We sell low-priced toys through general retailers and want a folding camera quadcopter for first-time pilots. They will fly it indoors and in calm weather, crash it often, and carry it in a bag.

1. Volume is 100,000 a year. This is a cheap product, and cost decides between solutions that are otherwise equal.
2. Flying mass is 100 g, battery included.
3. It stands no more than 60 mm high. Open, it stays within 330 x 330 mm with the propellers turning. Folded, with the propellers on, it fits a space of 200 x 180 mm.
4. It folds and unfolds by hand without tools, and holds both positions by itself.
5. It runs on a single 3.7 V lithium cell, flies for 12 minutes and averages no more than 15 W.
6. The user changes the battery without tools and cannot put it in the wrong way round.
7. It sends a live 720p picture. The user sets the view by hand before take-off, anywhere from level to straight down, and it stays there.
8. It holds its height and its place over the ground without help from the pilot.
9. It survives a hand's push of 15 N on the camera, sideways on the end of an arm at either end of its swing, and upwards at any landing point with the arms open.
10. The user can replace a propeller with a small screwdriver, and cannot fit one to a rotor that turns the wrong way for it.
11. A blocked propeller loses its drive at once, without the pilot acting.
12. In dim light the pilot can see it from the front and from below.

---

**Fifteen watts for four rotors**

Twelve minutes at 15 W is 15 x 0.2 = 3.0 Wh. A 1,000 mAh cell holds 3.7 Wh and weighs 18 g, so I start with that cell and ask which rotor lives within 15 W.

Brushed coreless motors, 8.5 x 20 mm, are the cheapest drive at this size. They give about 0.8 mN m per ampere and have 0.55 ohm. The open limit of 330 mm leaves room for large propellers, and I choose 131 mm. One of them needs about 2.7 mN m to carry a quarter of 100 g. Fixed straight to the motor, that takes 3.4 A and turns 3.4² x 0.55 = 6.4 W into heat in each motor, or 25 W in all. Propellers of half the diameter suit a direct drive, but need twice the power to hover. With 10 W at the shafts, 4 x 1.7² x 0.55 = 6.4 W of heat in the motors and 2.3 W for the video board, they take over 18 W.

So I gear down. A 9-tooth pinion drives a 45-tooth acetal gear of module 0.3, 5 to 1, at centres of 0.3 x 54 / 2 = 8.1 mm. At full throttle 1.7 A gives 1.7 x 0.8 x 5 x 0.9 = 6.1 mN m at about 6,500 rpm. With an assumed thrust coefficient of 0.13, each rotor then lifts 0.13 x 1.2 x 108² x 0.131⁴ = 0.54 N. Four lift 2.2 N, against 1.13 N for a craft of 115 g. Hovering takes about 4,700 rpm and, with the video board, 11 W.

The shaft is 1.5 mm hardened stainless steel in two flanged bronze bushes, whose outer faces are 27.4 mm apart. Gear and propeller seat are pressed on until the shaft's ends meet their bores' floors, so the shaft's length sets the 0.4 mm of end play. Motor socket and lower bush sit in one moulding, so the gear centres do not depend on a joint.

**Arms that fold past a hand's push**

Each rotor stands 40 mm from its hinge. An upward 15 N there is 0.6 N m. If the arms folded upwards about level hinges, the latch would have to hold all of it. I stand the hinges upright, so that two ears of the body carry that moment and the latch has little more to resist in flight than the rotor's torque, 6 mN m running and 18 in a strike. An acetal clip in the arm drops into notches of the hinge tube, folded and open. I estimate that it lets go at 0.07 N m, 1.7 N at the rotor.

The front arms swing 120° and the rear ones 140°. Open, the closest rotor axes are 154 mm apart, which leaves 23 mm between propeller discs. Folded, the pods of one side stand 11 mm apart. Their propellers lie at the same height and overlap, so the user turns blades aside and opens the front arms first. Raising one pair clear of the other's caps would cure that, but it takes about 9 mm of height, and only 0.7 mm is left.

A lug under the arm meets ribs in the lower ear. At 5.8 mm from the hinge, 0.6 N m is 103 N, spread over 1.55 x 2.95 = 4.6 mm², or 22 MPa.

The hinge tube belongs to the lower shell. A post of the upper shell stands in it and takes the screw, so both ears share the load. The farthest posts are 144 mm apart, and I allow ±0.26 mm for unequal shrinkage of the two shells. Each post therefore has 0.3 mm of play. I take it off the post, because the tube's wall is only about 0.75 mm at the notches. Four spigots nearer the middle locate the shells.

**A camera close to the floor**

The front camera hangs under the nose, 11 mm above the floor at its pivot. Rubber rings on its trunnions hold the tilt by friction, which costs less and weighs less than a motor. The lowest corner of the face swings at 9.9 mm, so it clears the floor by 1.1 mm. A tab stops the head at both ends. A push of 15 N at 11 mm gives 0.17 N m, or 21 N on the tab. That bends the yoke's ribs at about 22 MPa and the shell's stop at about 20.

A second camera looks down through the belly for holding place, and a barometer under foam holds height. Lamps in the nose's two eyes and in the smoked feet make the craft visible.

**Battery, boards and wires**

The cell lies between foam cushions in a screwed case that slides in at the tail. A rib on the case passes a notch only one way up. The catch is a tongue of the lower shell, so it adds no piece. The flight board lies above the pack and the video board in the front bay.

Four wires leave each arm through a slot beside the hinge tube, run under the ear's roof and reach two plugs. The motor plug's housing does not pass the hinge's bore, nor the lamp plug's the duct beside the gear, so both are clicked on after threading. The power switch only wakes the controller, and the motors' current never passes it.

**Moulds for 100,000 a year**

Nearly everything is moulded. Shells, arms, yoke, pack and propellers are polypropylene, with walls of 0.8 to 0.9 mm in the housings. ABS would weigh a sixth more, so I keep it for the camera head and the painted or plated trim. Shells and arms part at 27 mm above the floor, and walls and posts are drafted to leave the mould. The foot cone needs a two-stage core to free the hooks that hold its lamp board. Faceplate and foams are die-cut. The shaft is made from wire. Motors, cell, cameras, bushes, screws and connectors are bought.

The arms are built first, complete with motor, gear and foot. The front camera in its yoke is screwed under the lower shell's nose. The second camera, boards and trim go into the shell, then the arms drop on to their tubes and are plugged in. The upper shell closes over them with eight screws from below. Propellers and pack come last. A worn motor is changed with its whole arm, which means opening the shell.

Clockwise rotors drive their propellers by two flats, the others by a square. One screw under a push-fit cap holds each propeller.

**Against the brief**

1. Volume: the processes suit it. Cost: not costed. Moulds, bought parts and assembly time must be priced before release.
2. Mass: missed. Body 34, pack 24, arms 44, rotors 9.5 and camera 3 make about 115 g. The extra 15 g is nearly a whole cell, and I keep the flight time. Before release it must come out of motors and cell, for which hovering at 11 W leaves room, and out of the shells away from the hinges, or the buyer must agree to 115 g. Hinges and arms have no strength to spare for the 15 N push. The model still has the motors, cell and shells of the 115 g craft.
3. Height: met. The hubs end at 57.8 mm and their flat caps add 1.5 mm, which makes 59.3 mm. Domed caps, 4.1 mm high, would reach 61.9 mm and miss the limit by 1.9 mm. Open size: met, 286 x 292 mm. Folded size: met, about 160 x 155 mm with the blades parked.
4. Folding without tools: met. Holding both positions: to be tested.
5. Single cell: met. Twelve minutes and 15 W: the sums allow both, to be tested.
6. Battery: met for tools and for direction. Upside down, the case with its runners and rib is 12.8 mm high and the bay's mouth 11.9; tail first, its 41.2 mm cap meets a mouth 28.4 mm wide. The catch's force is to be tested.
7. Tilt range: met, 0 to 90°. Picture and friction: to be tested.
8. Holding height and place: to be tested.
9. Push of 15 N: to be tested in all three places. The weak spot is the hinge tube under an opened foot, where I estimate 28 to 31 MPa against polypropylene's 33. As a lasting load, I expect the lower arm to bear only about 10 N. How long it can bear 15 N has still to be worked out. If that is too short for a hand's push, the lower arm needs thicker walls, and if the tube yields, it needs a larger diameter.
10. Propellers: met. Neither drive enters the other's socket: the square is 3.2 mm wide against a slot of 2.92, and the flatted drive 3.9 mm long against a square of 3.32.
11. Blocked propeller: to be tested. The controller reads each motor's current and should cut all four within 20 ms.
12. Lamps front and below: fitted, brightness to be tested.

The motor leads' colours must also be checked against the sense of rotation on the first lot.

design.py (build123d, millimetres) builds the pieces and their assembly, and ends with product, the parts list, where each made piece names the folder of its shop programs. Its other words: bodies: what moves as one, the first standing still; joins: how the copies of a body hold; joints: a tree, each at 0 in the pose drawn; stops: copies that meet at the end of a range; couples: gears, screws, belts and cables; cables: drawn only; order: each copy with the way it comes from, and how far; show: about six seconds of the product at work; bends: pressed aside as the other moves; limbs: a latch, tab or flap that bends as part of its piece; yearly: how many are made in a year; spec: the ratings, loads, sizes and flows of such a product; drives: what moves each axis; balances: it walks, flies, swims or balances. Part 1 of 3:

FILE: design.py
"""Folding camera quadcopter, drawn folded and standing on its feet. The nose points to -x, its left side to -y."""
import math
from functools import cache

from build123d import *


# ---- all mouldings
WALL, ROOF = 0.9, 0.8
DRAFT = math.tan(math.radians(1))
PIN_DRAFT = math.tan(math.radians(0.6))
SEAM = 27  # height at which the shells and the arm halves meet
PRESS, GRIP_L = 0.06, 3  # interference of a seat on a knurl; length of a seat that grips
CRUSH, CRUSH_R, CRUSH_RIBS, SEAT_PLAY = 0.2, 0.45, 6, 0.1  # crush ribs stand CRUSH under the diameter that they grip, in a seat SEAT_PLAY over it
CUT, KEEP = Mode.SUBTRACT, Mode.INTERSECT

# ---- thread-forming screws, and the towers and posts that take them
SCREW_D, SCREW_L, HINGE_SCREW_D, HINGE_SCREW_L = 1.4, 4, 1.7, 5
PILOT, HINGE_PILOT, CLEAR_D, PILOT_DEPTH = 1.1, 1.35, 1.6, 3.6
TOWER_D, HEAD_ROOM, POST_D, SPIGOT, FLANGE = 4.9, 3.1, 3, 0.6, 1
SEAT_DEPTH = SPIGOT + FLANGE  # from a seam to the face under the screw's head

# ---- hinges: place, heading of the folded arm, sense and angle of opening
FRONT_HINGE, REAR_HINGE = (-58, 42.5), (55, 47)
FRONT_SWING, REAR_SWING, REAR_TUCK = 120, 140, 17
ARMS = {
    "front left": (FRONT_HINGE[0], -FRONT_HINGE[1], 0, -1, FRONT_SWING),
    "rear right": (*REAR_HINGE, 180 + REAR_TUCK, -1, REAR_SWING),
    "front right": (*FRONT_HINGE, 0, 1, FRONT_SWING),
    "rear left": (REAR_HINGE[0], -REAR_HINGE[1], 180 - REAR_TUCK, 1, REAR_SWING),
}
BLADE_HEADING = {"front left": -21, "rear right": 34.5, "front right": 38, "rear left": -20.5}
WINGS = ((FRONT_HINGE, -50.5, -27.5, (33, 33), -55.5), (REAR_HINGE, 32, 51.5, (33.9, 39.6), 54))  # hinge, the ear's root from x to x, outer y of the web at both edges, x of the wires' gate
WING_ROOT, WEB_INSET = 19, 0.6
KNEES, KNEE_T = ((-33.4, 24.5, 18.4), (34.4, 21.2, 14.4)), 0.8  # ribs that lead the ears' roots into the shells: x, from y, to y
FORK_W, FORK_SLOT, FORK_FLOOR, FORK_PLAY = 4.6, 2.2, 30, 0.2  # a fork on each lower web holds the arm's wires while the shell is closed
EAR_R, EAR_EDGE, EAR_GAP = 9, 0.8, 4  # the ears' inner faces lie EAR_GAP from the seam
EAR_UNDER, EAR_OVER = 20.3, 33.4
JOURNAL_D, JOURNAL_BORE, POST_PLAY, HINGE_FLOOR = 6.4, 4, 0.3, 22.8  # the play round each post and its screw takes up the shells' unequal shrinkage
HINGE_SEAT, HINGE_HEAD_ROOM, THRUST_D, THRUST_TOP, THRUST_PLAY = 21.7, 3.6, 8.2, 23.25, 0.25
LUG_R, LUG_ANGLE, LUG_BOTTOM, STOP_ANGLE = (4.35, 7.3), 20, 21.4, 30
NOTCH_DEPTH, NOTCH_ANGLE, NOSE_R, NOSE_PRELOAD = 0.4, 90, 0.65, 0.35  # the detent lets go at 0.07 N m, 1.7 N on the pod
CLIP_L, CLIP_T, CLIP_H, CLIP_GAP = 8, (1.1, 2), 3.6, (3.8, 2.6)  # a leg's length; its thickness and its distance from the middle at nose and root

# ---- body: half outlines from the nose's middle to the tail, level by level
TAIL = 54.5
PLAN = ((-74.5, 0), (-72.7, 15.1), (-63, 18.4), (-53, 24.8), (-29, 25), (0, 22.5), (20, 22.3), (38, 21.5), (TAIL, 21.2))
BELLY, CHINE, CHIN, CHEEK, SHOULDER, BROW = 10, 17.5, 21, 22.6, 34, 1.2
HULL = (  # height, half outline, inset
    (BELLY, ((-50, 0), (-49.7, 9), (-49.5, 13), (-49, 15.8), (-29, 15.8), (0, 15.8), (20, 16.5), (38, 19.8), (TAIL - 0.3, 20)), 0),
    (CHINE, ((-55.5, 0), (-55, 14), (-54.5, 18.5), (-52.5, 24.5), *PLAN[4:]), 0.17),
    (CHIN, (*PLAN[:2], (-63, 16.6), *PLAN[3:]), 0.11),
    (CHEEK, PLAN, 0.08),
    (SEAM, PLAN, 0),
)
STRAKES = (((-72, 14.9, 20.9), (-63.3, 16, 19.8), (-56.4, 17.9, 18.3)), ((-68.6, 15.9, 21.6), (-64, 16.3, 20.9), (-56.7, 18.9, 18.8)))  # two ridges under each cheek
SPINE = (  # x, half width, height of edge and crown; behind the nose
    (-76, 14.7, 36.9, 37.8),
    (-60, 15, 37.2, 38.4),
    (-35, 15.3, 37.2, 38.6),
    (-5, 15.3, 37, 38.5),
    (25, 15, 36.8, 38.1),
    (57, 14, 35.3, 36.1),
)
SHELL_SCREWS = [(x, s * y) for x, y in ((-26.5, 21.3), (32, 18)) for s in (-1, 1)]
TOWER_TOP = 21.5
BAY_FRONT, BAY_UNDER, BAY_HALF = -23, 8.7, 14.2
BAY_FLOOR = BAY_UNDER + WALL
GRILLE_X, GRILLE_PITCH, GRILLE_D, GRILLE_COUNT = -3.5, (3.15, 2.9), 1.8, (11, 8)
VENT_X, VENT_PITCH, VENT_COUNT, VENT_SIZE, VENT_Y = 7, 2.4, 8, (1.1, 3.4), 18.8
BELLY_VENTS = ((-46, 7.5), (-44.5, 10.2), (-43, 7.5), (-38, 7.5), (-36.5, 10.2), (-35, 7.5), (-32, 7.5))
CARD_RECESS, COVER_X = (-43, 9, 8), (-48.5, -26)  # x, length and width of the recess; the raised band of the camera bay
TONGUE_X, TONGUE_W, TONGUE_T, TONGUE_SLOT = (32.5, 47.5), 20, (1, 1.6), 1  # it tapers, lets go at 5 N on its grip and bears 20 N
BARB, BARB_L, BARB_W, LATCH_PLAY, LATCH_ANGLE = 0.8, 2.2, 8, 0.3, 4.6
GRIP_X, GRIP_D, GRIP_END, BARB_X = 36.5, 3.4, 3.8, TONGUE_X[0] + 0.3
LABEL_X, LABEL_HALF, LABEL_DEPTH = (-21, -6), 11, 0.2  # the field for the printed label

# ---- nose trim
BAND_Z, BAND_HALF, BAND_T, TRIM_LIP, TRIM_PLAY = (24.5, 31.5), 15.5, 1.05, 1, 0.15
GROOVES = ((30.2, 5.6, 14.5), (28.3, 5.1, 14), (26.4, 4.6, 13.5))  # height, from y, to y
TRIM_MID, NOSE_SAG = sum(BAND_Z) / 2, PLAN[1][0] - PLAN[0][0]
NOSE_ARC = (PLAN[1][1] ** 2 + NOSE_SAG ** 2) / (2 * NOSE_SAG)
EYE_ANGLE = math.degrees(math.atan2(PLAN[2][1] - PLAN[1][1], PLAN[2][0] - PLAN[1][0]))
BEZEL_PROUD, BEZEL_SIZE = 0.6, (10.1, 10.6)
EYE_X, EYE_R, EYE_T, THROAT, LAMP_X, LAMP_DEPTH = (1.2, 8.7), 2, 1.55, 2.5, 5.6, 5.3

# ---- camera
TILT_X, TILT_Z, TILT_RANGE, HEAD_R, HEAD_WALL = -71, 11, 90, 7.1, 1.1  # the face stays 1 above the soles through the whole range; range and wall
HEAD = (  # x from the pivot, half width, bottom, top, corner
    (-8.3, 11.2, -4.8, 6.8, 1.8),
    (-6.5, 11.7, -6.1, 6.88, 2),
    (-4.5, 12.5, -6.7, 6.95, 2.3),
    (-2.5, 13.4, -6.95, 7.02, 2.6),
    (0, 14, -HEAD_R, HEAD_R, 2.8),
)
FACE_X, HEAD_HALF = HEAD[0][0], HEAD[-1][1]
LENS_AT, LENS_D, FACEPLATE, FACEPLATE_CORNER, FACEPLATE_HOLE = (5.3, 1), 4.8, (21.8, 11, 0.5), 1.6, 4.9
HEAD_SCREWS = ((-7.5, 0), (10.6, 0))
TRUNNION_D, TRUNNION_END, RING_BORE, RING_CORD, RING_Y, RING_SEAT = 4, 17.2, 3, 1, 15.9, 4.6  # O-ring 3 x 1
TAB_R, TAB_Y, TAB_W, TAB_T, TAB_STOP_T = 8.5, -3.5, 4, 1.2, 1.6  # the tab and its stops lie beside the way of the camera's flex
BOSS_X, BOSS_D, BOSS_Y = 3, 12, (14.3, 19)  # the bosses' middle lies behind the pivot
DIMPLE, DIMPLE_DEPTH = ((3, 0.4), (4.8, 0.4), (3.6, 2.6)), 0.2  # on each boss's face, from its middle
BAR_X, BAR_HALF, BAR_R = (10.4, 15.4), 17.6, 5.4  # the yoke's crossbar, behind the pivot
YOKE_SCREW_X, YOKE_SCREW_Y, YOKE_MOUNT_Y, YOKE_TOP, MOUNT_TOP, MOUNT_D = sum(BAR_X) / 2, 10.5, 5, 17.5, 19, 4.2
STEM_AT, STEM_D, STEM_TOP, STEM_COLLAR = (BOSS_X + 0.3, 16), 2, 19.7, (3.1, 0.7)
LENS_L, LENS_RECESS, MODULE_SIZE = 4, 0.6, (7, 7, 3.6)
LENS_SEAT = FACE_X - FACEPLATE[2] + LENS_RECESS + LENS_L
FLOW_X, FLOW_SEAT = -33, BELLY + 0.2 + LENS_L  # the downward camera
CLOCK_RIB_AT, CLOCK_RIB_GRIP, CLOCK_PLAY = 2.8, 2, 0.05  # four ribs hold each camera square
FLEX_T, FLEX_SLOT, FLEX_EXIT_Z, FLEX_ENTRY_X = 0.2, (13, 1.4), 3.8, -63.5  # the front camera's flex, and the slots in head and chin that its end passes

# ---- boards and button
BOARD_T = 0.8
FLIGHT_X, FLIGHT_HALF, FLIGHT_Z = (-23.5, 35), 14.5, 24
FLIGHT_SCREWS = [(x, s * 16.6) for x in (-15, 19) for s in (-1, 1)]
BOARD_EAR_R, BOARD_HOLE = 2.6, 1.8
VIDEO_X, VIDEO_HALF, VIDEO_Z = (-51, -24.5), 16, FLOW_SEAT + MODULE_SIZE[2] + 0.25  # it keeps the downward camera in its seat
VIDEO_SCREWS, VIDEO_RESTS = [(-47, -13.2), (-31.5, 13.4)], [(-47, 13.6), (-27, -13.2)]
LAMP_BOARD_D, LAMP_BOARD_Z, LAMP_WIRES, LAMP_BARB, LAMP_HOOK_T = 8, 8.4, (-2.4, 1), 0.25, 0.8
BUTTON_X, BUTTON_D, BUTTON_TRAVEL, COLLAR_Z = -14.5, 8.6, 0.3, (36.6, 38.6)
BUTTON_FLANGE, BUTTON_TOP = COLLAR_Z[0] - 0.4, COLLAR_Z[1] + 0.7  # the flange stays clear of the collar, so that the shell never presses the switch
SWITCH_SIZE, PLUNGER_D, PLUNGER_TOP, BUTTON_SLEEVE = (4.5, 4.5, 2.5), 2.4, 7, 4.5
BAROMETER_AT, FOAM_SIZE, FOAM_CORNER, SPACER_T, SPACER_HOLE = (14.4, 0), (9.6, 9.6, 3), 1, 1.5, 3.6
AERIAL_AT, VIDEO_AERIAL_AT = (32.6, -4.2), (-42.2, 13.8)

# ---- upright JST headers: the series by pitch, header, plug and the plug's head (the length beyond the outer ways, depth, height); each header by x, y and its turn
PH, SH, PLUG_LIFT = (2, (3.9, 4.5, 6), (2.9, 3.5, 6.8), (3.8, 4.5)), (1, (3, 2.9, 4.25), (2, 2, 5), (2, 2.8)), 1.2
CW_LEADS, CCW_LEADS, LAMP_LEADS = ("red", "blue"), ("white", "black"), ("red", "black")  # plus on way 1, minus on way 2
ARM_SOCKETS = {"front left": (-6.4, -11, 0), "rear right": (25.4, 11, 180), "front right": (-6.4, 11, 0), "rear left": (25.4, -11, 180)}
LAMP_SOCKETS = {name: (-13.2 if x < 0 else 31.9, y, turn) for name, (x, y, turn) in ARM_SOCKETS.items()}
EYE_SOCKET, DOWN_SOCKET = (-20.7, -9.2, 90), (-36, -12.8, 180)
LINK_X, LINK_Y, LINK_TURN = (-20.7, -27.4), 9.2, 90  # on the flight and the video board: both headers face the same way, so that a straight lead joins way 1 to way 1
LINK_WAYS = ("+5V", "GND", "TO_FLIGHT", "TO_VIDEO", "GND")  # the only five-way plug
FLEX_SOCKET_AT, FLEX_SOCKET = (-47.3, LENS_AT[0], 270), (15.4, 3.6, 5.5)  # 24 ways at 0.5

# ---- battery pack
PACK_X, PACK_HALF, PACK_WALL, PACK_PLAY = (-4.6, TAIL), 13.9, 0.8, 0.3
PACK_Z, RUNNER_Y, CATCH_L = (BAY_FLOOR + BARB + 0.1, 21.2), 12, 1.4  # the closed floor stands on two runners, clear of the barb, which catches a bar under it
PACK_SEAM, PACK_LIP, CAP_END, CAP_HALF, CAP_Z = 15, 0.6, 60.5, 20.6, (8.8, 21.6)
PACK_SCREWS, PACK_POST_TOP = [(x, s * y) for x, y in ((1.2, 9.6), (57.5, 16.6)) for s in (-1, 1)], 17
KEY_Y, KEY_W, KEY_H, KEY_L = 5, 1.2, 1.2, 12  # a rib at the nose passes a notch in the tail, so that the pack goes in only one way up
HOLD_DOWNS, HOLD_DOWN_RAMP = ((8, 13, 12), (38, 42, 8)), (2.6, 1.6)  # pairs of ramped ribs from the roof: from x, to x, at y
BOARD_NOTCH = (HOLD_DOWNS[0][0] - 0.7, HOLD_DOWNS[0][1] + 0.7, HOLD_DOWNS[0][2] - 1.1)  # in the flight board, for the front pair
CELL_SIZE, CELL_PLAY, NEST_PLAY = (52, 25, 8), 1, 0.15  # 802550 with its protection board, in a room of 54 x 26.2 x 9.1
CELL_X = CAP_END - PACK_WALL - CELL_PLAY - CELL_SIZE[0] / 2
CUSHION_SIZE, CUSHION_Y, CUSHION_PITCH = (7, 7, 1.5), 8.6, 26
SOCKET_SIZE, PLUG_SIZE, CONTACT_SIZE, CONTACT_Z = (5.5, 11, 6), (4.5, 11, 12.8), (6.4, 0.6, 2.6), 14.3
CONTACT_Y = (3.75, -1.25, -3.75)  # plus, thermistor and minus at a pitch of 2.5: the blank way polarises the socket
PLUG_X, PLUG_NEST_TOP = PACK_X[0] - 1.3 - PLUG_SIZE[0] / 2, 16

# ---- arm, about its hinge, with the rotor along +x
ARM_L, ARM_HALF, ARM_T, ARM_FLANK, ARM_CHAMFER = 40, 7.5, 7.5, 2.3, 2.2
KNUCKLE_R, KNUCKLE_EDGE, HEEL = 7.8, 0.6, 5
KNUCKLE_T, KNUCKLE_REACH = 1.2, 11  # the faces that bear on the hinge are thicker than the wall
DRUM_LIP, LIP_PLAY = 0.7, 0.1  # the step in the drum's seam
CLIP_Z = SEAM - ARM_T / 2 + KNUCKLE_T
BAND_R, DRUM_R, DRUM_Z = 12, 11.5, (13.5, 39.7)
CROWN_R, CROWN_TOP, CROWN_NOTCH, NOTCH_ROOT = (11.15, 8.8), 43.8, 4, 7.2
BULGE_R, BULGE_TOP, BULGE_EDGE, BULGE_BLEND = 5.45, 41, 0.8, 1.2  # the swelling round the motor, and its blend into the beam
SLIT_ANGLE, SLIT_W, SLIT_FOOT = 22, 1.4, 34.3
BEAM_SCREW_X, DRUM_SCREW_AT = 22.5, (8.6, 45)  # the screw in the drum, by radius and angle, lies outside the gear
BEAM_PIN_X, BEAM_PIN_L = 14.3, 1.5  # a pin in a blind socket carries the shear between the halves
WIRE_SLOT_R, WIRE_SLOT_ANGLE, WIRE_SLIT = (4.4, 6.7), 28, 1.2  # the crimped contacts pass the hinge's bore, and their wires slip through the slit into the slot
DECK, SOCKET_DEPTH, DECK_WINDOWS = 18, GRIP_L, (((3.6, 9.8), -72, 18), ((3.8, 9.8), 108, 138))  # each window by its radii and angles
DUCT_R, DUCT_HALF, DUCT_ANGLE, DUCT_WALL = (8.05, 10.45), 1.7, -128, 0.8  # the lamp's lead and its crimped contacts pass the gear in a duct
CONE_SCREW_R, CONE_PAD, CONE_HEAD_ROOM = 8.7, DRUM_Z[0], 2.9
CONE = ((10.9, DRUM_Z[0]), (10.85, 12), (10.4, 10.9), (3.9, 4.2))
CONE_WALL, FLUTES, TIP_R, TIP_COLLAR = 0.85, 36, 3.7, 0.8  # the cone ends in a collar, which takes the side load on the tip
TIP_NECK_R, TIP_STEM, TIP_BOSS, TIP_BARB = 3.05, 3.2, 1.5, 0.6

# ---- rotor drive
MODULE, PINION_TEETH, GEAR_TEETH, SHIFT, BACKLASH = 0.3, 9, 45, 0.4, 0.08
CENTRES = MODULE * (PINION_TEETH + GEAR_TEETH) / 2
MOTOR_X = ARM_L - CENTRES
MOTOR_D, MOTOR_L, MOTOR_SHAFT, PINION_Z, MOTOR_PLAY = 8.5, 20, 1, (-4.2, -1.2), 0.35  # 8520 coreless motor
MOTOR_RIB_ANGLE, MOTOR_RIB_L, MOTOR_RIB_PLAY = 45, 2.5, 0.03  # three ribs centre the top of the can
BUSH_D, BUSH_GRIP, BUSH_FLANGE = 3, 1.5, (4, 0.5)  # sintered flanged bush 1.5 x 3 x 2
BUSH_Z, END_PLAY = (DECK - WALL, 43.5), 0.2  # the shoulders on which the flanges sit; the play beyond each flange
GEAR_Z, GEAR_WEB, GEAR_RIM_R, GEAR_HOLE_R, GEAR_HOLE_D = (14.2, 16), 0.9, 5.4, 3.55, 2.6
GEAR_HUB_D, GEAR_HUB_TOP, GEAR_HUB_END = 3.4, BUSH_Z[0] - BUSH_FLANGE[1] - END_PLAY, 12.4
SHAFT_D, SHAFT_ENDS, SHAFT_Z, SHAFT_CHAMFER = 1.5, (1.6, 1.4), (13.2, 49.8), 0.15  # the upper end passes through both bushes with its knurl
JOURNAL_Z = (GEAR_HUB_TOP - 0.1, BUSH_Z[1] + BUSH_FLANGE[1])

# ---- propeller
NECK_D, NECK_Z, DRIVE_D, DRIVE_TOP, DRIVE_PLAY = 4.1, (JOURNAL_Z[1] + END_PLAY, 52.6), 3.9, 55.2, 0.12
DRIVE_FLATS, DRIVE_SQUARE = (5, 2.8), (3.2, 3.2)  # the spigots of the clockwise and the anticlockwise rotors: neither takes the other's propeller
HUB_R, HUB_Z, CAP_R, CAP_H, CAP_STEM, CAP_STEM_L = 4.2, (51.2, 57.8), 4.05, 1.5, 6, 1.4
CAP_CRUSH, CAP_RIBS, NAIL_NOTCH = 0.18, 4, (2.6, 0.6)  # a nail lifts the cap off its ribs with about 10 N
HUB_WEB, PROP_R = DRIVE_TOP + 0.1, 65.5
BLADE = (  # radius, leading edge y and z, trailing edge y and z, camber, thickness
    (1, 2.6, 55.4, -3, 52.7, 0.1, 1.4),
    (6, 3.8, 55.7, -5.6, 51.9, 0.35, 1.15),
    (13, 5.8, 56.2, -9.2, 50.7, 0.7, 0.95),
    (21, 6.6, 56.3, -10.2, 50.5, 0.85, 0.8),
    (32, 6.3, 56, -9.3, 51, 0.8, 0.75),
    (44, 5.5, 55.2, -7.7, 51.4, 0.65, 0.75),
    (56, 4.3, 54.1, -5.9, 51.4, 0.45, 0.7),
    (67, 3.2, 53, -4.3, 51.2, 0.3, 0.7),
)
BLADE_EDGE = 0.65


# ---------------------------------------------------------------- shapes that many pieces use
def polar(r, degrees, x=0, y=0):
    return x + r * math.cos(math.radians(degrees)), y + r * math.sin(math.radians(degrees))


def shrunk(points, d):
    """The polygon with every side moved inward by d."""
    sides = list(zip(points, [*points[1:], points[0]]))
    turn = math.copysign(1, sum(a[0] * b[1] - b[0] * a[1] for a, b in sides))
    normals = [Vector(a[1] - b[1], b[0] - a[0]).normalized() * turn for a, b in sides]
    moves = [(m + n) * (d / (1 + m.dot(n))) for m, n in zip([normals[-1], *normals], normals)]
    return [(p[0] + move.X, p[1] + move.Y) for p, move in zip(points, moves)]


def rectangle(x0, x1, y0, y1):
    return [(x0, y0), (x1, y0), (x1, y1), (x0, y1)]


def sector(radii, a0, a1, x=0, y=0):
    return [polar(radii[0], a0, x, y), polar(radii[1], a0, x, y), polar(radii[1], (a0 + a1) / 2, x, y), polar(radii[1], a1, x, y), polar(radii[0], a1, x, y)]


def tiers(points, *levels):
    """A solid through a polygon at several (height, inset)."""
    return Solid.make_loft([Wire.make_polygon([(*p, z) for p in shrunk(points, d)]) for z, d in levels], ruled=True)


def rib(points, root, tip, draft=PIN_DRAFT):
    """A drafted prism that has its size at the tip. Cut away, it is a pocket whose floor is the tip."""
    return tiers(points, (root, -draft * abs(tip - root)), (tip, 0))


def fin(profile, thickness=WALL, y=0):
    """A flat rib along x through (x, height) points."""
    return Solid.extrude(Face(Wire.make_polygon([(x, y - thickness / 2, z) for x, z in profile])), (0, thickness, 0))


def turned(profile, x=0, y=0):
    """A round solid about an upright axis through (radius, height) points."""
    points = [(0, profile[0][1]), *profile, (0, profile[-1][1])]
    return Solid.revolve(Face(Wire.make_polygon([(x + r, y, z) for r, z in points])), 360, Axis((x, y, 0), (0, 0, 1)))


def peg(x, y, root, tip, d, draft=PIN_DRAFT):
    """A drafted pin of diameter d at its tip. Cut away, it is a cored hole whose floor is the tip."""
    return turned([(d / 2 + draft * abs(tip - root), root), (d / 2, tip)], x, y)


def bore(x, y, mouth, floor, d, lead=0.3):
    """A seat without draft, with a lead-in at its mouth."""
    way = math.copysign(1, floor - mouth)
    return turned([(d / 2 + lead * 0.7, mouth), (d / 2, mouth + way * lead), (d / 2, floor)], x, y)


def ribbed_bore(x, y, mouth, floor, d, crush=CRUSH, ribs=CRUSH_RIBS):
    """A seat whose crush ribs grip a round part of diameter d. The ribs begin with a ramp behind the mouth."""
    way, ring = math.copysign(1, floor - mouth), (d - crush) / 2 + CRUSH_R
    profile = [(CRUSH_R - (crush + SEAT_PLAY) / 2 - 0.05, mouth), (CRUSH_R, mouth + way * 0.3), (CRUSH_R, floor + way)]
    return peg(x, y, mouth, floor, d + SEAT_PLAY, DRAFT).cut(*(turned(profile, *polar(ring, 360 * (k + 0.5) / ribs, x, y)) for k in range(ribs)))


def pilot(x, y, mouth, way, d=PILOT, depth=PILOT_DEPTH):
    return bore(x, y, mouth, mouth + way * depth, d, 0.25)


def tower_holes(x, y, seam):
    """The spigot's socket at the seam, and the screw's hole under it."""
    return [peg(x, y, seam + 1, seam - SPIGOT, POST_D + 0.15), peg(x, y, seam, seam - SEAT_DEPTH - 0.1, CLEAR_D, 0)]


def counterbores(places, outside, seam):
    return [peg(x, y, outside, seam - SEAT_DEPTH, HEAD_ROOM) for x, y in places]


def mirrored(solids):
    """Each solid and its image on the other side of the body."""
    return [*solids, *(s.mirror(Plane.XZ) for s in solids)]


# ---------------------------------------------------------------- body
def outline(half, z, d, lifts=None):
    """The body's outline at one level: straight sides and an arc across the nose. Each point may be lifted."""
    lifts = lifts or [0] * len(half)
    points = [(*p, z + up) for p, up in zip(shrunk([*half, *((x, -y) for x, y in half[:0:-1])], d), [*lifts, *lifts[:0:-1]])]
    return Wire([Edge.make_three_point_arc(points[-1], points[0], points[1]), *(Edge.make_line(a, b) for a, b in zip(points[1:], points[2:]))])


@cache
def hull(wall=0):
    """The lower shell's outside, or the room inside a wall of that thickness."""
    levels = [outline(half, z, d) for z, half, d in HULL]
    if wall:  # a flat face is offset upward, a steep one inward
        rise = ((1, 1), (0.85, 0.4), (0.85, 0.4), (0.45, 0.45))
        floor = [(x - 0.35 * wall * (x > 50), y - 0.35 * wall * (x > 15)) for x, y in HULL[0][1]]
        rows = ((BELLY, floor, -0.3 * wall), *HULL[1:])
        levels = [outline(half, z, d + wall, [wall * nose] * 3 + [wall * side] * 6) for (z, half, d), (nose, side) in zip(rows, rise)]
        levels.append(outline(PLAN, SEAM + 1, wall - DRAFT))
    bay = rectangle(BAY_FRONT, TAIL - 0.4, -BAY_HALF - WALL, BAY_HALF + WALL)
    with BuildPart() as part:
        add(Solid.make_loft(levels, ruled=True))
        add(tiers(bay, (BAY_UNDER + wall, wall + 0.3 * (not wall)), (BELLY + 0.5 + wall, wall - 0.05)))
    return part.part


def spine_section(x, half, edge, crown, wall):
    side = [(12.2 - wall / 3, edge - wall), (12.5 - wall / 3, edge + 0.3 - wall), (half - 0.3 - wall, edge - 0.5 - wall * 0.8), (half - wall, SHOULDER - 3)]
    if wall:
        del side[1]
    points = [(x, y, z) for y, z in side] + [(x, -y, z) for y, z in side[::-1]]
    return Wire([Edge.make_three_point_arc(points[-1], (x, 0, crown - wall), points[0]), *(Edge.make_line(a, b) for a, b in zip(points, points[1:]))])


@cache
def canopy(wall=0):
    """The upper shell's outside, or the room inside a wall of that thickness."""
    low, roof = SEAM - bool(wall), wall * ROOF / WALL
    with BuildPart() as part:
        add(Solid.make_loft([spine_section(*row, roof) for row in SPINE]))
        add(Solid.make_loft([outline(PLAN, z, d) for z, d in ((SEAM - 2, -0.5), (SHOULDER - BROW - 0.5 - 1.4 * wall, -0.5), (SHOULDER - roof, BROW + 0.4 * wall))], ruled=True))
        add(Solid.make_loft([outline(PLAN, z, wall + DRAFT * (z - SEAM)) for z in (low, 42)], ruled=True), mode=KEEP)
    return part.part


def ear_edges(wing, d):
    """Root point and tangent point of an ear's front and rear edge, moved inward by d."""
    (x, y), front, rear = wing[:3]
    edges = []
    for root, hand in ((front, 1), (rear, -1)):
        far = math.hypot(root - x, WING_ROOT - y)
        normal = math.degrees(math.atan2(WING_ROOT - y, root - x) - hand * math.acos(EAR_R / far))
        edges.append((polar(-d, normal, root, WING_ROOT), polar(EAR_R - d, normal, x, y)))
    return edges


def ears(*levels):
    """The four ears through several (height, inset)."""
    def wire(wing, z, d):
        (a, b), (e, c) = [[(*p, z) for p in edge] for edge in ear_edges(wing, d)]
        return Wire([Edge.make_line(a, b), Edge.make_three_point_arc(b, (wing[0][0], wing[0][1] + EAR_R - d, z), c), Edge.make_line(c, e), Edge.make_line(e, a)])
    return mirrored([Solid.make_loft([wire(wing, z, d) for z, d in levels], ruled=True) for wing in WINGS])


def web_outline(wing):
    edges = ear_edges(wing, 0)
    (a, b), (e, c) = [[(p[0] + (q[0] - p[0]) * (y - p[1]) / (q[1] - p[1]), y) for y in (WING_ROOT - 2, outer)] for (p, q), outer in zip(edges, wing[3])]
    return [a, b, c, e]


def webs(*levels):
    """The hollow webs that close the ears toward the body."""
    return mirrored([tiers(web_outline(wing), *levels) for wing in WINGS])


def gate_place(wing):
    """Where the wires pass the outer wall of a web on the right side: x runs along the wall, y outward."""
    _, a, b, _ = web_outline(wing)
    y = a[1] + (b[1] - a[1]) * (wing[4] - a[0]) / (b[0] - a[0])
    return Pos(wing[4], y) * Rot(0, 0, math.degrees(math.atan2(b[1] - a[1], b[0] - a[0]))) * Pos(0, -WEB_INSET - 0.1 - WALL / 2)


def wire_forks():
    half, slot, top = FORK_W / 2, FORK_SLOT / 2, EAR_OVER - WALL - FORK_PLAY
    prong = [(half, SEAM - 0.2), (half - 0.05, top - 0.5), (half - 0.4, top), (slot + 0.3, top), (slot + 0.03, top - 0.4), (slot, FORK_FLOOR)]
    fork = fin([*prong, *((-x, z) for x, z in prong[::-1])]) & rib(rectangle(-5, 5, 0.06 - WALL / 2, WALL / 2 - 0.06), SEAM - 0.2, top)
    return mirrored([gate_place(wing) * fork for wing in WINGS])


def cross_rib(x, profile, root, tip):
    """A drafted rib across the body, through (y, height) points."""
    return (Pos(x, 0) * Rot(0, 0, 90) * fin(profile, 2)) & rib(rectangle(x - KNEE_T / 2, x + KNEE_T / 2, -30, 30), root, tip)


def lower_knees():
    x, outer, inner = KNEES[1]
    return mirrored([cross_rib(x, [(outer, BAY_UNDER), (outer, SEAM - 0.3), (outer - 1.5, SEAM - 0.3), (inner, TOWER_TOP - 1), (inner, BAY_UNDER)], BAY_UNDER, SEAM)])


def upper_knees():
    """The rear pair passes through the posts of the shell's screws."""
    places = (KNEES[0][0], SHELL_SCREWS[-1][0])
    return mirrored([cross_rib(x, [(outer + 1, SHOULDER), (outer + 1, SEAM + 0.3), (outer - 1.5, SEAM + 0.3), (inner, SHOULDER - 2), (inner, SHOULDER)], SHOULDER, SEAM) for x, (_, outer, inner) in zip(places, KNEES)])


def strakes():
    section = ((0.35, 1.4), (0.3, -0.1), (0, -0.4), (-0.4, 0.3), (-0.3, 1.4))
    return mirrored([Solid.make_loft([Wire.make_polygon([(x, y + u, z + v) for u, v in section]) for x, y, z in line], ruled=True) for line in STRAKES])


def clocking_ribs(x, y, root, seat, reach, width=WALL):
    """Ribs on two sides of a camera's square holder, each with a lead-in."""
    side, tip = MODULE_SIZE[1] / 2 + CLOCK_PLAY, seat + CLOCK_RIB_GRIP
    return [tiers(rectangle(x + u - width / 2, x + u + width / 2, y + s * side, y + s * reach), (root, -0.05), (tip - 0.4, 0), (tip, 0.2)) for u in (-CLOCK_RIB_AT, CLOCK_RIB_AT) for s in (-1, 1)]


def plug_nest():
    """Two channels that take the ends of the battery plug, so that the shell bears the pack's push and pull, and not the solder."""
    x, y = (side / 2 + 0.05 for side in PLUG_SIZE[:2])
    room = tiers(rectangle(PLUG_X - x, PLUG_X + x, -y, y), (BAY_UNDER, 0.03), (PLUG_NEST_TOP - 0.5, -0.03), (PLUG_NEST_TOP, -0.35))
    return mirrored([rib(rectangle(PLUG_X - x - WALL, PLUG_X + x + WALL, y - 1.1, y + WALL), BAY_UNDER, PLUG_NEST_TOP) - room])


def button_prop():
    """A cross rib that rises to the flight board under the switch, and takes the thumb's force."""
    half = [(1.5, FLIGHT_Z), (4, BELLY + 6), (FLIGHT_SCREWS[1][1], BELLY + 2.5), (FLIGHT_SCREWS[1][1], BAY_UNDER)]
    return cross_rib(BUTTON_X, [*half, *((-y, z) for y, z in half[::-1])], BAY_UNDER, FLIGHT_Z)


def eye_place(side):
    """The front of an eye's face: x runs back along the cheek, z points outward."""
    along = Vector(*polar(1, side * EYE_ANGLE))
    out = Vector(*polar(1, side * (EYE_ANGLE + 90)))
    return Plane(Vector(PLAN[1][0], side * PLAN[1][1], TRIM_MID) + out * BEZEL_PROUD, along, out).location


def round_tail(x0, x1, height, r, z=0):
    """An outline with two round corners at its +x end."""
    face = Face(Wire.make_polygon([(*p, z) for p in rectangle(x0, x1, -height / 2, height / 2)]))
    return face.fillet_2d(r, [v for v in face.vertices() if v.X > x1 - 0.01])


@cache
def trim_window():
    """The opening for the nose band and both eyes."""
    height = BAND_Z[1] - BAND_Z[0] + 2 * TRIM_PLAY
    band = tiers(rectangle(-77, -71.2, -17, 17), (BAND_Z[0] - TRIM_PLAY, 0), (BAND_Z[1] + TRIM_PLAY, 0))
    eyes = [eye_place(s) * Solid.extrude(round_tail(-1, EYE_X[1] + TRIM_PLAY, height, EYE_R + TRIM_PLAY, -2), (0, 0, 3)) for s in (-1, 1)]
    return [band, *eyes]


def eye_frames(part_side):
    """The raised frames round the eyes, on one side of the seam."""
    frames = [eye_place(s) * Solid.extrude(round_tail(0.25, *BEZEL_SIZE, EYE_R + 0.6, -1.2), (0, 0, 2)) for s in (-1, 1)]
    proud = Solid.make_loft([outline(PLAN, SEAM + part_side * h, DRAFT * h - BEZEL_PROUD) for h in (0, 8)], ruled=True)
    return [f & proud for f in frames]


def trim_props(root, tip):
    """Pins behind the flanges of the band and the eyes."""
    eyes = [(eye_place(s) * Pos(LAMP_X, 0, -EYE_T - WALL - 0.9)).position for s in (-1, 1)]
    return [peg(x, y, root, tip, 1.5) for x, y in [(-71.2, -7), (-71.2, 7), *((p.X, p.Y) for p in eyes)]]


def detent_notch(top):
    """A V down the journal's +x side. The clip's nose sits on both flanks, clear of the floor, and rides out over them without locking."""
    half, seat = math.radians(NOTCH_ANGLE / 2), JOURNAL_D / 2 - NOTCH_DEPTH
    apex = seat + NOSE_R - NOSE_R / math.sin(half)
    flank = [(r, (r - apex) * math.tan(half)) for r in (seat - 0.05, JOURNAL_D / 2 + 0.2)]
    return rib([*flank, *((r, -y) for r, y in flank[::-1])], top + 1, THRUST_TOP)


def bay_mouth():
    return rib(rectangle(TAIL - 3, TAIL + 2, -BAY_HALF, BAY_HALF), SEAM + 1, BAY_FLOOR)


@cache
def lower_shell_recesses():
    """What is sunk into the lower shell from below."""
    x, length, width = CARD_RECESS
    return [
        *counterbores(SHELL_SCREWS, BAY_UNDER, TOWER_TOP),
        *(peg(x, y, EAR_UNDER - 1, HINGE_SEAT, HINGE_HEAD_ROOM) for x, y, *_ in ARMS.values()),
        rib(rectangle(x - length / 2, x + length / 2, -width / 2, width / 2), BELLY - 1, BELLY + 1, DRAFT),
        rib(rectangle(*LABEL_X, -LABEL_HALF, LABEL_HALF), BAY_UNDER - 1, BAY_UNDER + LABEL_DEPTH, DRAFT),
        peg(FLOW_X, 0, BELLY - 1, FLOW_SEAT - GRIP_L, LENS_D + SEAT_PLAY + 0.1),
    ]


@cache
def make_lower_shell():
    rim, tray = SEAM - EAR_GAP, EAR_UNDER + WALL
    card_x, length, width = CARD_RECESS
    mounts = [(TILT_X + YOKE_SCREW_X, s * YOKE_MOUNT_Y) for s in (-1, 1)]
    with BuildPart() as inside:
        add([peg(x, y, BAY_UNDER, TOWER_TOP, TOWER_D) for x, y in SHELL_SCREWS])
        add(mirrored([rib(rectangle(x - 2.1, x + 2.1, y, y + 5), BAY_UNDER, TOWER_TOP) for x, y in SHELL_SCREWS[1::2]]))
        add([peg(x, y, BAY_UNDER, FLIGHT_Z, POST_D) for x, y in FLIGHT_SCREWS])
        add([peg(x, y, BAY_UNDER, VIDEO_Z, POST_D) for x, y in VIDEO_SCREWS] + [peg(x, y, BAY_UNDER, VIDEO_Z, 1.8) for x, y in VIDEO_RESTS])
        # guides of the battery pack
        add(mirrored([rib(rectangle(x - WALL / 2, x + WALL / 2, BAY_HALF + 0.15, 25), BAY_UNDER, PACK_Z[1] - 3) for x in (VENT_X - 3 * VENT_PITCH, FLIGHT_SCREWS[2][0])]))
        add([*plug_nest(), button_prop(), *lower_knees()])
        add([peg(FLOW_X, 0, BAY_UNDER, FLOW_SEAT, LENS_D + 2 * WALL + 0.1), *clocking_ribs(FLOW_X, 0, BAY_UNDER, FLOW_SEAT, 5)])
        add(rib(rectangle(card_x - length / 2 - WALL, card_x + length / 2 + WALL, -width / 2 - WALL, width / 2 + WALL), BAY_UNDER, BELLY + 1 + WALL))
        add([peg(x, y, CHINE, MOUNT_TOP + 0.8, TOWER_D + 0.4) for x, y in mounts])
        add(trim_props(CHINE, BAND_Z[0] - TRIM_PLAY))
        add(hull(WALL / 2), mode=KEEP)
    with BuildPart() as shell:
        add(hull())
        add(ears((EAR_UNDER, EAR_EDGE), (EAR_UNDER + 1, 0.04), (rim, 0)))
        add([*eye_frames(-1), *strakes()])
        # the raised band of the camera bay, with its ends run out
        cover = [(COVER_X[0], 16.4), (COVER_X[0] + 0.4, 17.4), (COVER_X[0] + 1.6, 18.3), (COVER_X[1] - 1.6, 18.3), (COVER_X[1] - 0.4, 17.4), (COVER_X[1], 16.4)]
        add(tiers([*cover, *((x, -y) for x, y in cover[::-1])], (BELLY, 0.05), (BELLY + 3, 0)) & tiers(rectangle(-60, 0, -16.1, 16.1), (BELLY + 0.1, 0), (BELLY + 1.7, -1.9), (BELLY + 2.1, -1.92)))
        add(ears((tray, WALL + 0.4), (tray + 0.5, WALL + 0.03), (rim + 0.5, WALL)), mode=CUT)
        add(webs((tray - 0.2, WEB_INSET), (SEAM, WEB_INSET + 0.1)))
        add(webs((tray, WEB_INSET + WALL + 0.2), (SEAM + 1, WEB_INSET + WALL + 0.1)), mode=CUT)
        add(hull(WALL), mode=CUT)
        add([inside.part, *wire_forks()])
        # pads for the yoke, and the peg that stops the camera looking down
        add([peg(x, y, MOUNT_TOP - 0.3, YOKE_TOP, MOUNT_D) for x, y in mounts])
        stop = TILT_X - TAB_T
        add(rib(rectangle(stop - TAB_STOP_T, stop - 0.05, TAB_Y - TAB_W / 2, TAB_Y + TAB_W / 2), CHIN + 0.1, TILT_Z + TAB_R - 0.8))
        # hinges: thrust face, notched journal with a tapered end that spreads the clip, and two stop ribs
        for x, y, heading, sense, swing in ARMS.values():
            top, end = SEAM + ARM_T / 2 + 1, JOURNAL_D / 2 - NOTCH_DEPTH - NOSE_PRELOAD - 0.1
            add([peg(x, y, tray - 0.2, THRUST_TOP, THRUST_D), turned([(JOURNAL_D / 2 + 0.09, tray), (JOURNAL_D / 2, top - 1), (end, top)], x, y)])
            ends = ((heading + 180 - sense * (LUG_ANGLE + 0.3), -sense), (heading + 180 + sense * (swing + LUG_ANGLE + 0.3), sense))
            add([rib(sector((THRUST_D / 2 - 0.3, EAR_R - 0.6), a, a + way * STOP_ANGLE, x, y), tray - 0.2, rim - 0.05, 0) for a, way in ends])
            add([Pos(x, y) * Rot(0, 0, heading + a + b) * detent_notch(top) for a in (0, sense * swing) for b in (-90, 90)], mode=CUT)
            post_room = turned([(JOURNAL_BORE / 2, top), (JOURNAL_BORE / 2 - 0.1, HINGE_FLOOR)], x, y)
            add([post_room, peg(x, y, SEAM, EAR_UNDER, HINGE_SCREW_D + POST_PLAY, 0)], mode=CUT)
        add([*trim_window(), bay_mouth()], mode=CUT)
        add(lower_shell_recesses(), mode=CUT)
        add([hole for x, y in SHELL_SCREWS for hole in tower_holes(x, y, TOWER_TOP)], mode=CUT)
        add([pilot(x, y, FLIGHT_Z, -1, depth=3.9) for x, y in FLIGHT_SCREWS] + [pilot(x, y, VIDEO_Z, -1, depth=3.9) for x, y in VIDEO_SCREWS], mode=CUT)
        add([hole for x, y in mounts for hole in (peg(x, y, SEAM, CHINE - 1, HINGE_SCREW_D + 0.2, 0), peg(x, y, CHIN, MOUNT_TOP, HINGE_HEAD_ROOM))], mode=CUT)
        length, width = FLEX_SLOT
        add(rib(rectangle(FLEX_ENTRY_X - width / 2, FLEX_ENTRY_X + width / 2, LENS_AT[0] - length / 2, LENS_AT[0] + length / 2), SEAM, CHINE, 0), mode=CUT)
        add(ribbed_bore(FLOW_X, 0, FLOW_SEAT, FLOW_SEAT - GRIP_L, LENS_D), mode=CUT)
        # the belly swells toward the root of the latch tongue
        (tip, root), (thin, thick) = TONGUE_X, [BAY_FLOOR - t for t in TONGUE_T]
        swell = fin([(tip - 0.5, BAY_UNDER + 0.2), (tip - 0.5, thin), (root, thick), (TAIL - 1, BAY_UNDER), (TAIL - 1, BAY_UNDER + 0.2)], 2 * BAY_HALF)
        add(swell & tiers(rectangle(0, CAP_END, -TONGUE_W / 2 - 3.4, TONGUE_W / 2 + 3.4), (BAY_UNDER + 0.2, 0), (thick, 1.5)))
        # grille under the pack, vents in belly and flanks, and the slot round the latch tongue
        with BuildSketch(Plane.XY.offset(BAY_UNDER - 1)):
            with Locations([(GRILLE_X + GRILLE_PITCH[0] * (i + j % 2 / 2), GRILLE_PITCH[1] * (j - (GRILLE_COUNT[1] - 1) / 2)) for i in range(GRILLE_COUNT[0]) for j in range(GRILLE_COUNT[1])]):
                Circle(GRILLE_D / 2)
            with Locations([(x, s * y) for x, y in BELLY_VENTS for s in (-1, 1)]):
                Circle(GRILLE_D / 2)
            with Locations((TONGUE_X[0] - TONGUE_SLOT, 0)):
                Rectangle(TONGUE_X[1] - TONGUE_X[0] + TONGUE_SLOT, TONGUE_W + 2 * TONGUE_SLOT, align=(Align.MIN, Align.CENTER))
            with Locations((TONGUE_X[0], 0)):
                Rectangle(TONGUE_X[1] - TONGUE_X[0], TONGUE_W, align=(Align.MIN, Align.CENTER), mode=CUT)
        extrude(amount=4, mode=CUT)
        with BuildSketch(Plane.XY.offset(BELLY)):
            with Locations((VENT_X, 0)), GridLocations(VENT_PITCH, 2 * VENT_Y, VENT_COUNT, 2):
                Rectangle(*VENT_SIZE)
        extrude(amount=CHINE - BELLY + 1, mode=CUT)
        # the tongue's barb, with its ramp toward the tail, and its grip
        add(fin([(BARB_X, BAY_FLOOR - 0.2), (BARB_X + BARB_L + 0.4, BAY_FLOOR - 0.2), (BARB_X + 0.5, BAY_FLOOR + BARB), (BARB_X, BAY_FLOOR + BARB)], BARB_W))
        r = GRIP_D / 2
        add(turned([(r - 0.5, GRIP_END), (r, GRIP_END + 0.6), (r + 0.05, BAY_UNDER - 1.3), (r + 0.6, BAY_UNDER - 0.1), (r + 0.6, BAY_UNDER + 0.2)], GRIP_X))
        add(grip_core(), mode=CUT)
    return shell.part


def grip_core():
    return peg(GRIP_X, 0, BAY_FLOOR + 1, GRIP_END + WALL, GRIP_D - 2 * WALL)


def wire_gates():
    half = FORK_W / 2 + FORK_PLAY
    return mirrored([gate_place(wing) * rib(rectangle(-half, half, -1, 1), SEAM - 1, EAR_OVER - WALL) for wing in WINGS])


def hold_downs():
    """They keep the pack on the bay's floor, the front pair from before its socket meets the blades."""
    low, (run, rise) = PACK_Z[1] + PACK_PLAY, HOLD_DOWN_RAMP
    return mirrored([rib(rectangle(x0, x1, y - 0.4, y + 0.4), 42, low) & fin([(x0 - 1, low), (x1 - run, low), (x1 + run, low + 2 * rise), (x1 + run, 42), (x0 - 1, 42)], 2, y) for x0, x1, y in HOLD_DOWNS])

@cache
def make_upper_shell():
    rim, tray = SEAM + EAR_GAP, EAR_OVER - WALL
    with BuildPart() as inside:
        add([peg(x, y, 42, TOWER_TOP - SPIGOT, POST_D - 0.1) for x, y in SHELL_SCREWS])
        add(trim_props(42, BAND_Z[1] + TRIM_PLAY))
        add([*hold_downs(), *upper_knees()])
        add(canopy(WALL / 2).fuse(Solid.make_box(120, 60, 10, Plane((-60, -30, SEAM - 10)))), mode=KEEP)
    with BuildPart() as shell:
        add(canopy())
        add(ears((rim, 0.2), (EAR_OVER - 1.3, 0.24), (EAR_OVER - 0.4, 0.8), (EAR_OVER, 1.8)))
        add(eye_frames(1))
        add(ears((rim - 0.5, WALL + 0.2), (tray - 0.6, WALL + 0.25), (tray, WALL + 1)), mode=CUT)
        add(webs((SEAM, WEB_INSET + 0.1), (tray + 0.05, WEB_INSET + 0.02)))
        add(webs((SEAM - 1, WEB_INSET + WALL + 0.1), (tray, WEB_INSET + WALL + 0.2)), mode=CUT)
        add([canopy(WALL), *wire_gates()], mode=CUT)
        add(inside.part)
        post = (JOURNAL_BORE - POST_PLAY) / 2  # it is screwed to the journal's floor and backs its bore under load, so that both ears share the arm's moment
        add([turned([(post, tray + 0.2), (post - 0.1, HINGE_FLOOR + 0.2), (post - 0.25, HINGE_FLOOR)], x, y) for x, y, *_ in ARMS.values()])
        for x, y, *_ in ARMS.values():  # thrust rings over the arms
            add(peg(x, y, tray + 0.2, THRUST_TOP + ARM_T + THRUST_PLAY, THRUST_D) - peg(x, y, SEAM, tray + 0.2, THRUST_D - 2 * WALL + 0.1))
        add(rib(rectangle(TAIL - WALL - 0.05, TAIL - 0.1, -PACK_HALF, PACK_HALF), SEAM + 0.3, PACK_Z[1] + PACK_PLAY))  # closes the tail above the pack
        add(peg(BUTTON_X, 0, COLLAR_Z[0], COLLAR_Z[1], BUTTON_D + 0.5 + 2 * WALL, 0))
        add([*trim_window(), rib(rectangle(TAIL - 2, TAIL + 1, KEY_Y - KEY_W / 2 - 0.5, KEY_Y + KEY_W / 2 + 0.5), PACK_Z[1], PACK_Z[1] + KEY_H + PACK_PLAY)], mode=CUT)
        add(bore(BUTTON_X, 0, COLLAR_Z[0], COLLAR_Z[1], BUTTON_D + 0.5, 0.6), mode=CUT)
        add([pilot(x, y, TOWER_TOP - SPIGOT, 1) for x, y in SHELL_SCREWS], mode=CUT)
        add([pilot(x, y, HINGE_FLOOR, 1, HINGE_PILOT, 4.4) for x, y, *_ in ARMS.values()], mode=CUT)
        add([peg(x, y, SEAM, tray, HINGE_PILOT - 0.2) for x, y, *_ in ARMS.values()], mode=CUT)
    return shell.part


def nose_strip(half, front, back, low, high):
    """A piece of the nose's arc, between two depths behind its face."""
    def arc(depth):
        x = NOSE_ARC - math.sqrt((NOSE_ARC - depth) ** 2 - half ** 2)
        return [(x, -half, low), (depth, 0, low), (x, half, low)]
    a, b = arc(front), arc(back)
    wire = Wire([Edge.make_three_point_arc(*a), Edge.make_line(a[2], b[2]), Edge.make_three_point_arc(*b[::-1]), Edge.make_line(b[0], a[0])])
    return Solid.extrude(Face(wire), (0, 0, high - low))


@cache
def make_nose_band():
    """Its origin is the middle of its face."""
    half = (BAND_Z[1] - BAND_Z[0]) / 2
    with BuildPart() as band:
        add(nose_strip(BAND_HALF, 0, BAND_T, -half, half))
        add([nose_strip(11, BAND_T, BAND_T + WALL, z - TRIM_LIP, z + TRIM_LIP) for z in (-half, half)])
        add(nose_strip(11, BAND_T, BAND_T + 0.3, -half, half))
        with BuildSketch(Plane.YZ.offset(-1)) as pattern:
            for z, inner, outer in GROOVES:
                with Locations([(s * (inner + outer) / 2, z - TRIM_MID) for s in (-1, 1)]):
                    SlotOverall(outer - inner, 0.8)
            Polygon((-2.8, -2.6), (2.8, -2.6), (4.2, 2.6), (-4.2, 2.6), align=None)
        add(extrude(pattern.sketch, 5, mode=Mode.PRIVATE) & nose_strip(BAND_HALF, -1, 0.3, -half, half), mode=CUT)
    return band.part


def eye_section(x0, x1, half, corner, z):
    face = Face(Wire.make_polygon([(*p, z) for p in rectangle(x0, x1, -half, half)]))
    return face.fillet_2d(corner, face.vertices()).outer_wire()


def reflector(wall=0):
    """The eye's funnel, or the outside of a wall round it."""
    half, neck, inset = (BAND_Z[1] - BAND_Z[0]) / 2 - 0.8, 1.7 + 0.8 * wall, wall / 9
    mouth = eye_section(EYE_X[0] + 0.7 + inset, EYE_X[1] - 0.8 - inset, half - inset, 1.3 + wall / 3, -EYE_T * bool(wall))
    return Solid.make_loft([mouth, eye_section(LAMP_X - neck, LAMP_X + neck, neck, neck - 0.1, -THROAT - wall)], ruled=True)


@cache
def make_eye():
    """A reflector that opens forward, with the lamp's sleeve behind it; its face is z = 0."""
    height = BAND_Z[1] - BAND_Z[0]
    with BuildPart() as eye:
        add(Solid.extrude(round_tail(*EYE_X, height, EYE_R), (0, 0, -EYE_T)))
        add(tiers(rectangle(3, 7.6, -height / 2 - TRIM_LIP + 0.2, height / 2 + TRIM_LIP - 0.2), (-EYE_T - WALL, 0), (-EYE_T, 0)))
        add([reflector(WALL), peg(LAMP_X, 0, -EYE_T, 1 - LAMP_DEPTH, 4.7)])
        add([reflector(), bore(LAMP_X, 0, 1 - LAMP_DEPTH, 0, 3.1, 0.2)], mode=CUT)  # 3 mm lamp
    return eye.part


@cache
def make_power_button():
    """Its sleeve grips the switch's plunger with three crush ribs, up to a shoulder, which is its origin."""
    base = FLIGHT_Z + BOARD_T + PLUNGER_TOP
    flange, top, r = BUTTON_FLANGE - base, BUTTON_TOP - base, BUTTON_D / 2
    with BuildPart() as button:
        add(turned([(r + 0.7, flange - WALL), (r + 0.7, flange), (r, flange), (r - 0.05, top - 0.5), (r - 0.55, top)]))
        add(peg(0, 0, flange - 1, top - WALL, BUTTON_D - 2 * WALL), mode=CUT)
        add(peg(0, 0, top - 0.5, -GRIP_L, BUTTON_SLEEVE))
        add([ribbed_bore(0, 0, -GRIP_L, 0, PLUNGER_D, CAP_CRUSH, 3), peg(0, 0, 0, top - WALL, PLUNGER_D - 0.8)], mode=CUT)
    return button.part


# ---------------------------------------------------------------- battery pack, about the body's origin
PACK_FLOOR, SOCKET_X = PACK_Z[0] + PACK_WALL, PACK_X[0] + PACK_WALL + 0.1 + NEST_PLAY + SOCKET_SIZE[0] / 2
BULKHEAD_X = CELL_X - CELL_SIZE[0] / 2 - CELL_PLAY


def pack_outline():
    half = [(PACK_X[0], PACK_HALF - 1.5), (PACK_X[0] + 3, PACK_HALF), (PACK_X[1], PACK_HALF), (PACK_X[1], CAP_HALF), (CAP_END - 2.6, CAP_HALF), (CAP_END, CAP_HALF - 2.6)]
    return half + [(x, -y) for x, y in half[::-1]]


@cache
def pack_body(side, wall=0):
    """The outside of the pack's lid (1) or tray (-1) with its taller end cap, or the room inside a wall. The lid's nose is chamfered."""
    far = PACK_Z[side > 0] - side * wall
    with BuildPart() as body:
        add(tiers(pack_outline(), (PACK_SEAM - side * bool(wall), wall), (far, wall + 0.07)))
        add(tiers(pack_outline()[3:-3], (far - side * 0.2, wall + 0.1), (CAP_Z[side > 0] - side * wall, wall + 0.15)))
        if side > 0:
            nose = PACK_X[0] + wall / 3
            add(fin([(nose - 2, far + 1), (nose + 4, far + 1), (nose - 2, far - 2)], 2 * CAP_HALF), mode=CUT)
    return body.part


def pack_window():
    """It flares toward the blades."""
    y, z = CONTACT_Y[0] + 1.1, CONTACT_SIZE[2] / 2 + 0.7
    return along_x([tiers(rectangle(-y, y, CONTACT_Z - z, CONTACT_Z + z), (PACK_X[0] - 1, -0.5), (PACK_X[0], -0.5), (PACK_X[0] + 0.5, 0), (PACK_X[0] + PACK_WALL + 0.1, 0))])[0]


def pack_lip(inset):
    """All within the step in the pack's seam: the tray's lip stands inside the lid's."""
    return tiers(pack_outline(), (PACK_SEAM - 0.2, PACK_WALL / 2 + inset), (PACK_SEAM + PACK_LIP - 2 * inset, PACK_WALL / 2 + inset))


def bulkheads(root):
    """The walls that the cell's front cushions bear on."""
    return mirrored([rib(rectangle(BULKHEAD_X - PACK_WALL, BULKHEAD_X, CUSHION_Y - CUSHION_SIZE[1] / 2, PACK_HALF), root, PACK_SEAM + PACK_LIP + math.copysign(0.05, root - PACK_SEAM))])


def from_lid(solids):
    """Turns over what is drawn for a screw from below: the pack's screws go in from the top."""
    return [solid.mirror(Plane.XY.offset(PACK_POST_TOP - SPIGOT)) for solid in solids]


def pack_counterbores():
    return from_lid(counterbores(PACK_SCREWS, PACK_Z[0], PACK_POST_TOP - SPIGOT))


@cache
def make_battery_tray():
    back, side = SOCKET_X + SOCKET_SIZE[0] / 2 + NEST_PLAY, SOCKET_SIZE[1] / 2 + NEST_PLAY
    (nose_x, nose_y), (tail_x, tail_y) = PACK_SCREWS[1::2]
    with BuildPart() as inside:
        add([peg(x, y, CAP_Z[0], PACK_POST_TOP, POST_D - 0.1) for x, y in PACK_SCREWS])
        add(bulkheads(CAP_Z[0]))
        # ribs beside and behind the socket, and from the tail's posts to the walls
        for sides in ((nose_x - 0.4, nose_x + 0.4, side, nose_y), (back, back + PACK_WALL, side - 1, side + 0.3), (TAIL, CAP_END, tail_y - 1.1, tail_y + 1.1)):
            add(mirrored([rib(rectangle(*sides), CAP_Z[0], PACK_SEAM - 0.3)]))
        add(pack_body(-1, PACK_WALL / 2 + 0.1) + tiers(pack_outline(), (PACK_SEAM, PACK_WALL / 2 + 0.1), (PACK_POST_TOP + 1, PACK_WALL / 2 + 0.1)), mode=KEEP)
    with BuildPart() as tray:
        add([pack_body(-1), pack_lip(0)])
        add(pack_body(-1, PACK_WALL), mode=CUT)
        add(inside.part)
        nose, catch = PACK_X[0] + 1, BARB_X - LATCH_PLAY
        add(mirrored([fin([(nose, PACK_Z[0] + 0.1), (nose + 2, BAY_FLOOR), (TAIL + 0.5, BAY_FLOOR), (TAIL + 0.5, PACK_Z[0] + 0.1)], PACK_WALL, RUNNER_Y)]))
        add(fin([(catch - CATCH_L - 0.8, PACK_Z[0] + 0.1), (catch - CATCH_L + 0.5, BAY_FLOOR), (catch, BAY_FLOOR), (catch, PACK_Z[0] + 0.1)], BARB_W + 2))
        add([pack_window(), *(pilot(x, y, PACK_POST_TOP, -1) for x, y in PACK_SCREWS)], mode=CUT)
    return tray.part


@cache
def make_battery_lid():
    seam, top = PACK_POST_TOP - SPIGOT, PACK_Z[1]
    with BuildPart() as inside:
        add([peg(x, y, CAP_Z[1], seam, TOWER_D) for x, y in PACK_SCREWS])
        add([*bulkheads(top), rib(rectangle(SOCKET_X - PACK_WALL / 2, SOCKET_X + PACK_WALL / 2, -3, 3), top, PACK_FLOOR + SOCKET_SIZE[2] + 2 * NEST_PLAY)])
        add(pack_body(1, PACK_WALL / 2), mode=KEEP)
    with BuildPart() as lid:
        add(pack_body(1))
        nose = PACK_X[0] + 1.4
        add(fin([(nose, top - 0.4), (nose, top + KEY_H), (nose + KEY_L, top + KEY_H), (nose + KEY_L + 3, top - 0.4)], KEY_W, KEY_Y))
        add([pack_body(1, PACK_WALL), pack_lip(-0.05)], mode=CUT)
        add(inside.part)
        add([pack_window(), *pack_counterbores(), *from_lid([hole for x, y in PACK_SCREWS for hole in tower_holes(x, y, seam)])], mode=CUT)
    return lid.part


@cache
def make_cell_cushion():
    """Self-adhesive foam, squeezed by a third between the cell and its case."""
    with BuildPart() as cushion:
        with BuildSketch():
            RectangleRounded(*CUSHION_SIZE[:2], FOAM_CORNER)
        extrude(amount=CUSHION_SIZE[2])
    return cushion.part


# ---------------------------------------------------------------- camera, about its pivot
def head_section(x, half, low, high, corner):
    face = Face(Wire.make_polygon([(x, *p) for p in rectangle(-half, half, low, high)]))
    return face.fillet_2d(corner, face.vertices()).outer_wire()


def along_x(solids):
    """Turns upright features (y, z, x) so that they lie along x."""
    return [Plane.YZ.location * s for s in solids]


def along_y(solid):
    return Plane.ZX.location * solid


@cache
def head_front(wall=0):
    rows = [(x, half - wall * 1.05, low + wall * 1.05, high - wall, corner - wall * 0.8) for x, half, low, high, corner in HEAD]
    if wall:
        share = wall / (rows[1][0] - rows[0][0])
        rows[0] = tuple(a + (b - a) * share for a, b in zip(*rows[:2]))
        rows[-1] = (1, *rows[-1][1:])
    return Solid.make_loft([head_section(*row) for row in rows])


@cache
def head_rear(wall=0):
    r = HEAD_R - wall
    turns = [polar(1, a) for a in (0, 15, 30, 45, 58, 70)]  # the back is a barrel about the pivot
    rows = [(r * sin * 0.99, HEAD_HALF - wall - 0.9 * sin ** 3 - 0.1 * sin, r * cos, (HEAD[-1][4] - wall * 0.8) * (1 - sin * 0.55)) for cos, sin in turns]
    if wall:
        rows[0] = (-1, rows[0][1] + 0.02, r + 0.02, rows[0][3])
    return Solid.make_loft([head_section(x, half, -high, high, corner) for x, half, high, corner in rows])


def trunnions(side):
    """Half of each trunnion, with the neck and the bead that keep its ring."""
    r, neck, end = TRUNNION_D / 2, RING_BORE / 2, TRUNNION_END
    pin = along_y(turned([(r, HEAD_HALF - 0.7), (r, RING_Y - 0.7), (neck, RING_Y - 0.7), (neck, end - 0.7), (neck + 0.3, end - 0.6), (neck + 0.3, end - 0.3), (neck - 0.1, end)]))
    return mirrored([pin & Solid.make_box(5, 40, 10, Plane((min(0, side * 5), 0, -5)))])


def camera_lead_slot():
    length, width = FLEX_SLOT
    return along_x([rib(rectangle(LENS_AT[0] - length / 2, LENS_AT[0] + length / 2, FLEX_EXIT_Z - width / 2, FLEX_EXIT_Z + width / 2), 1, HEAD_R)])[0]


def head_counterbores():
    return along_x([peg(y, z, HEAD_R + 1, SEAT_DEPTH, HEAD_ROOM) for y, z in HEAD_SCREWS])
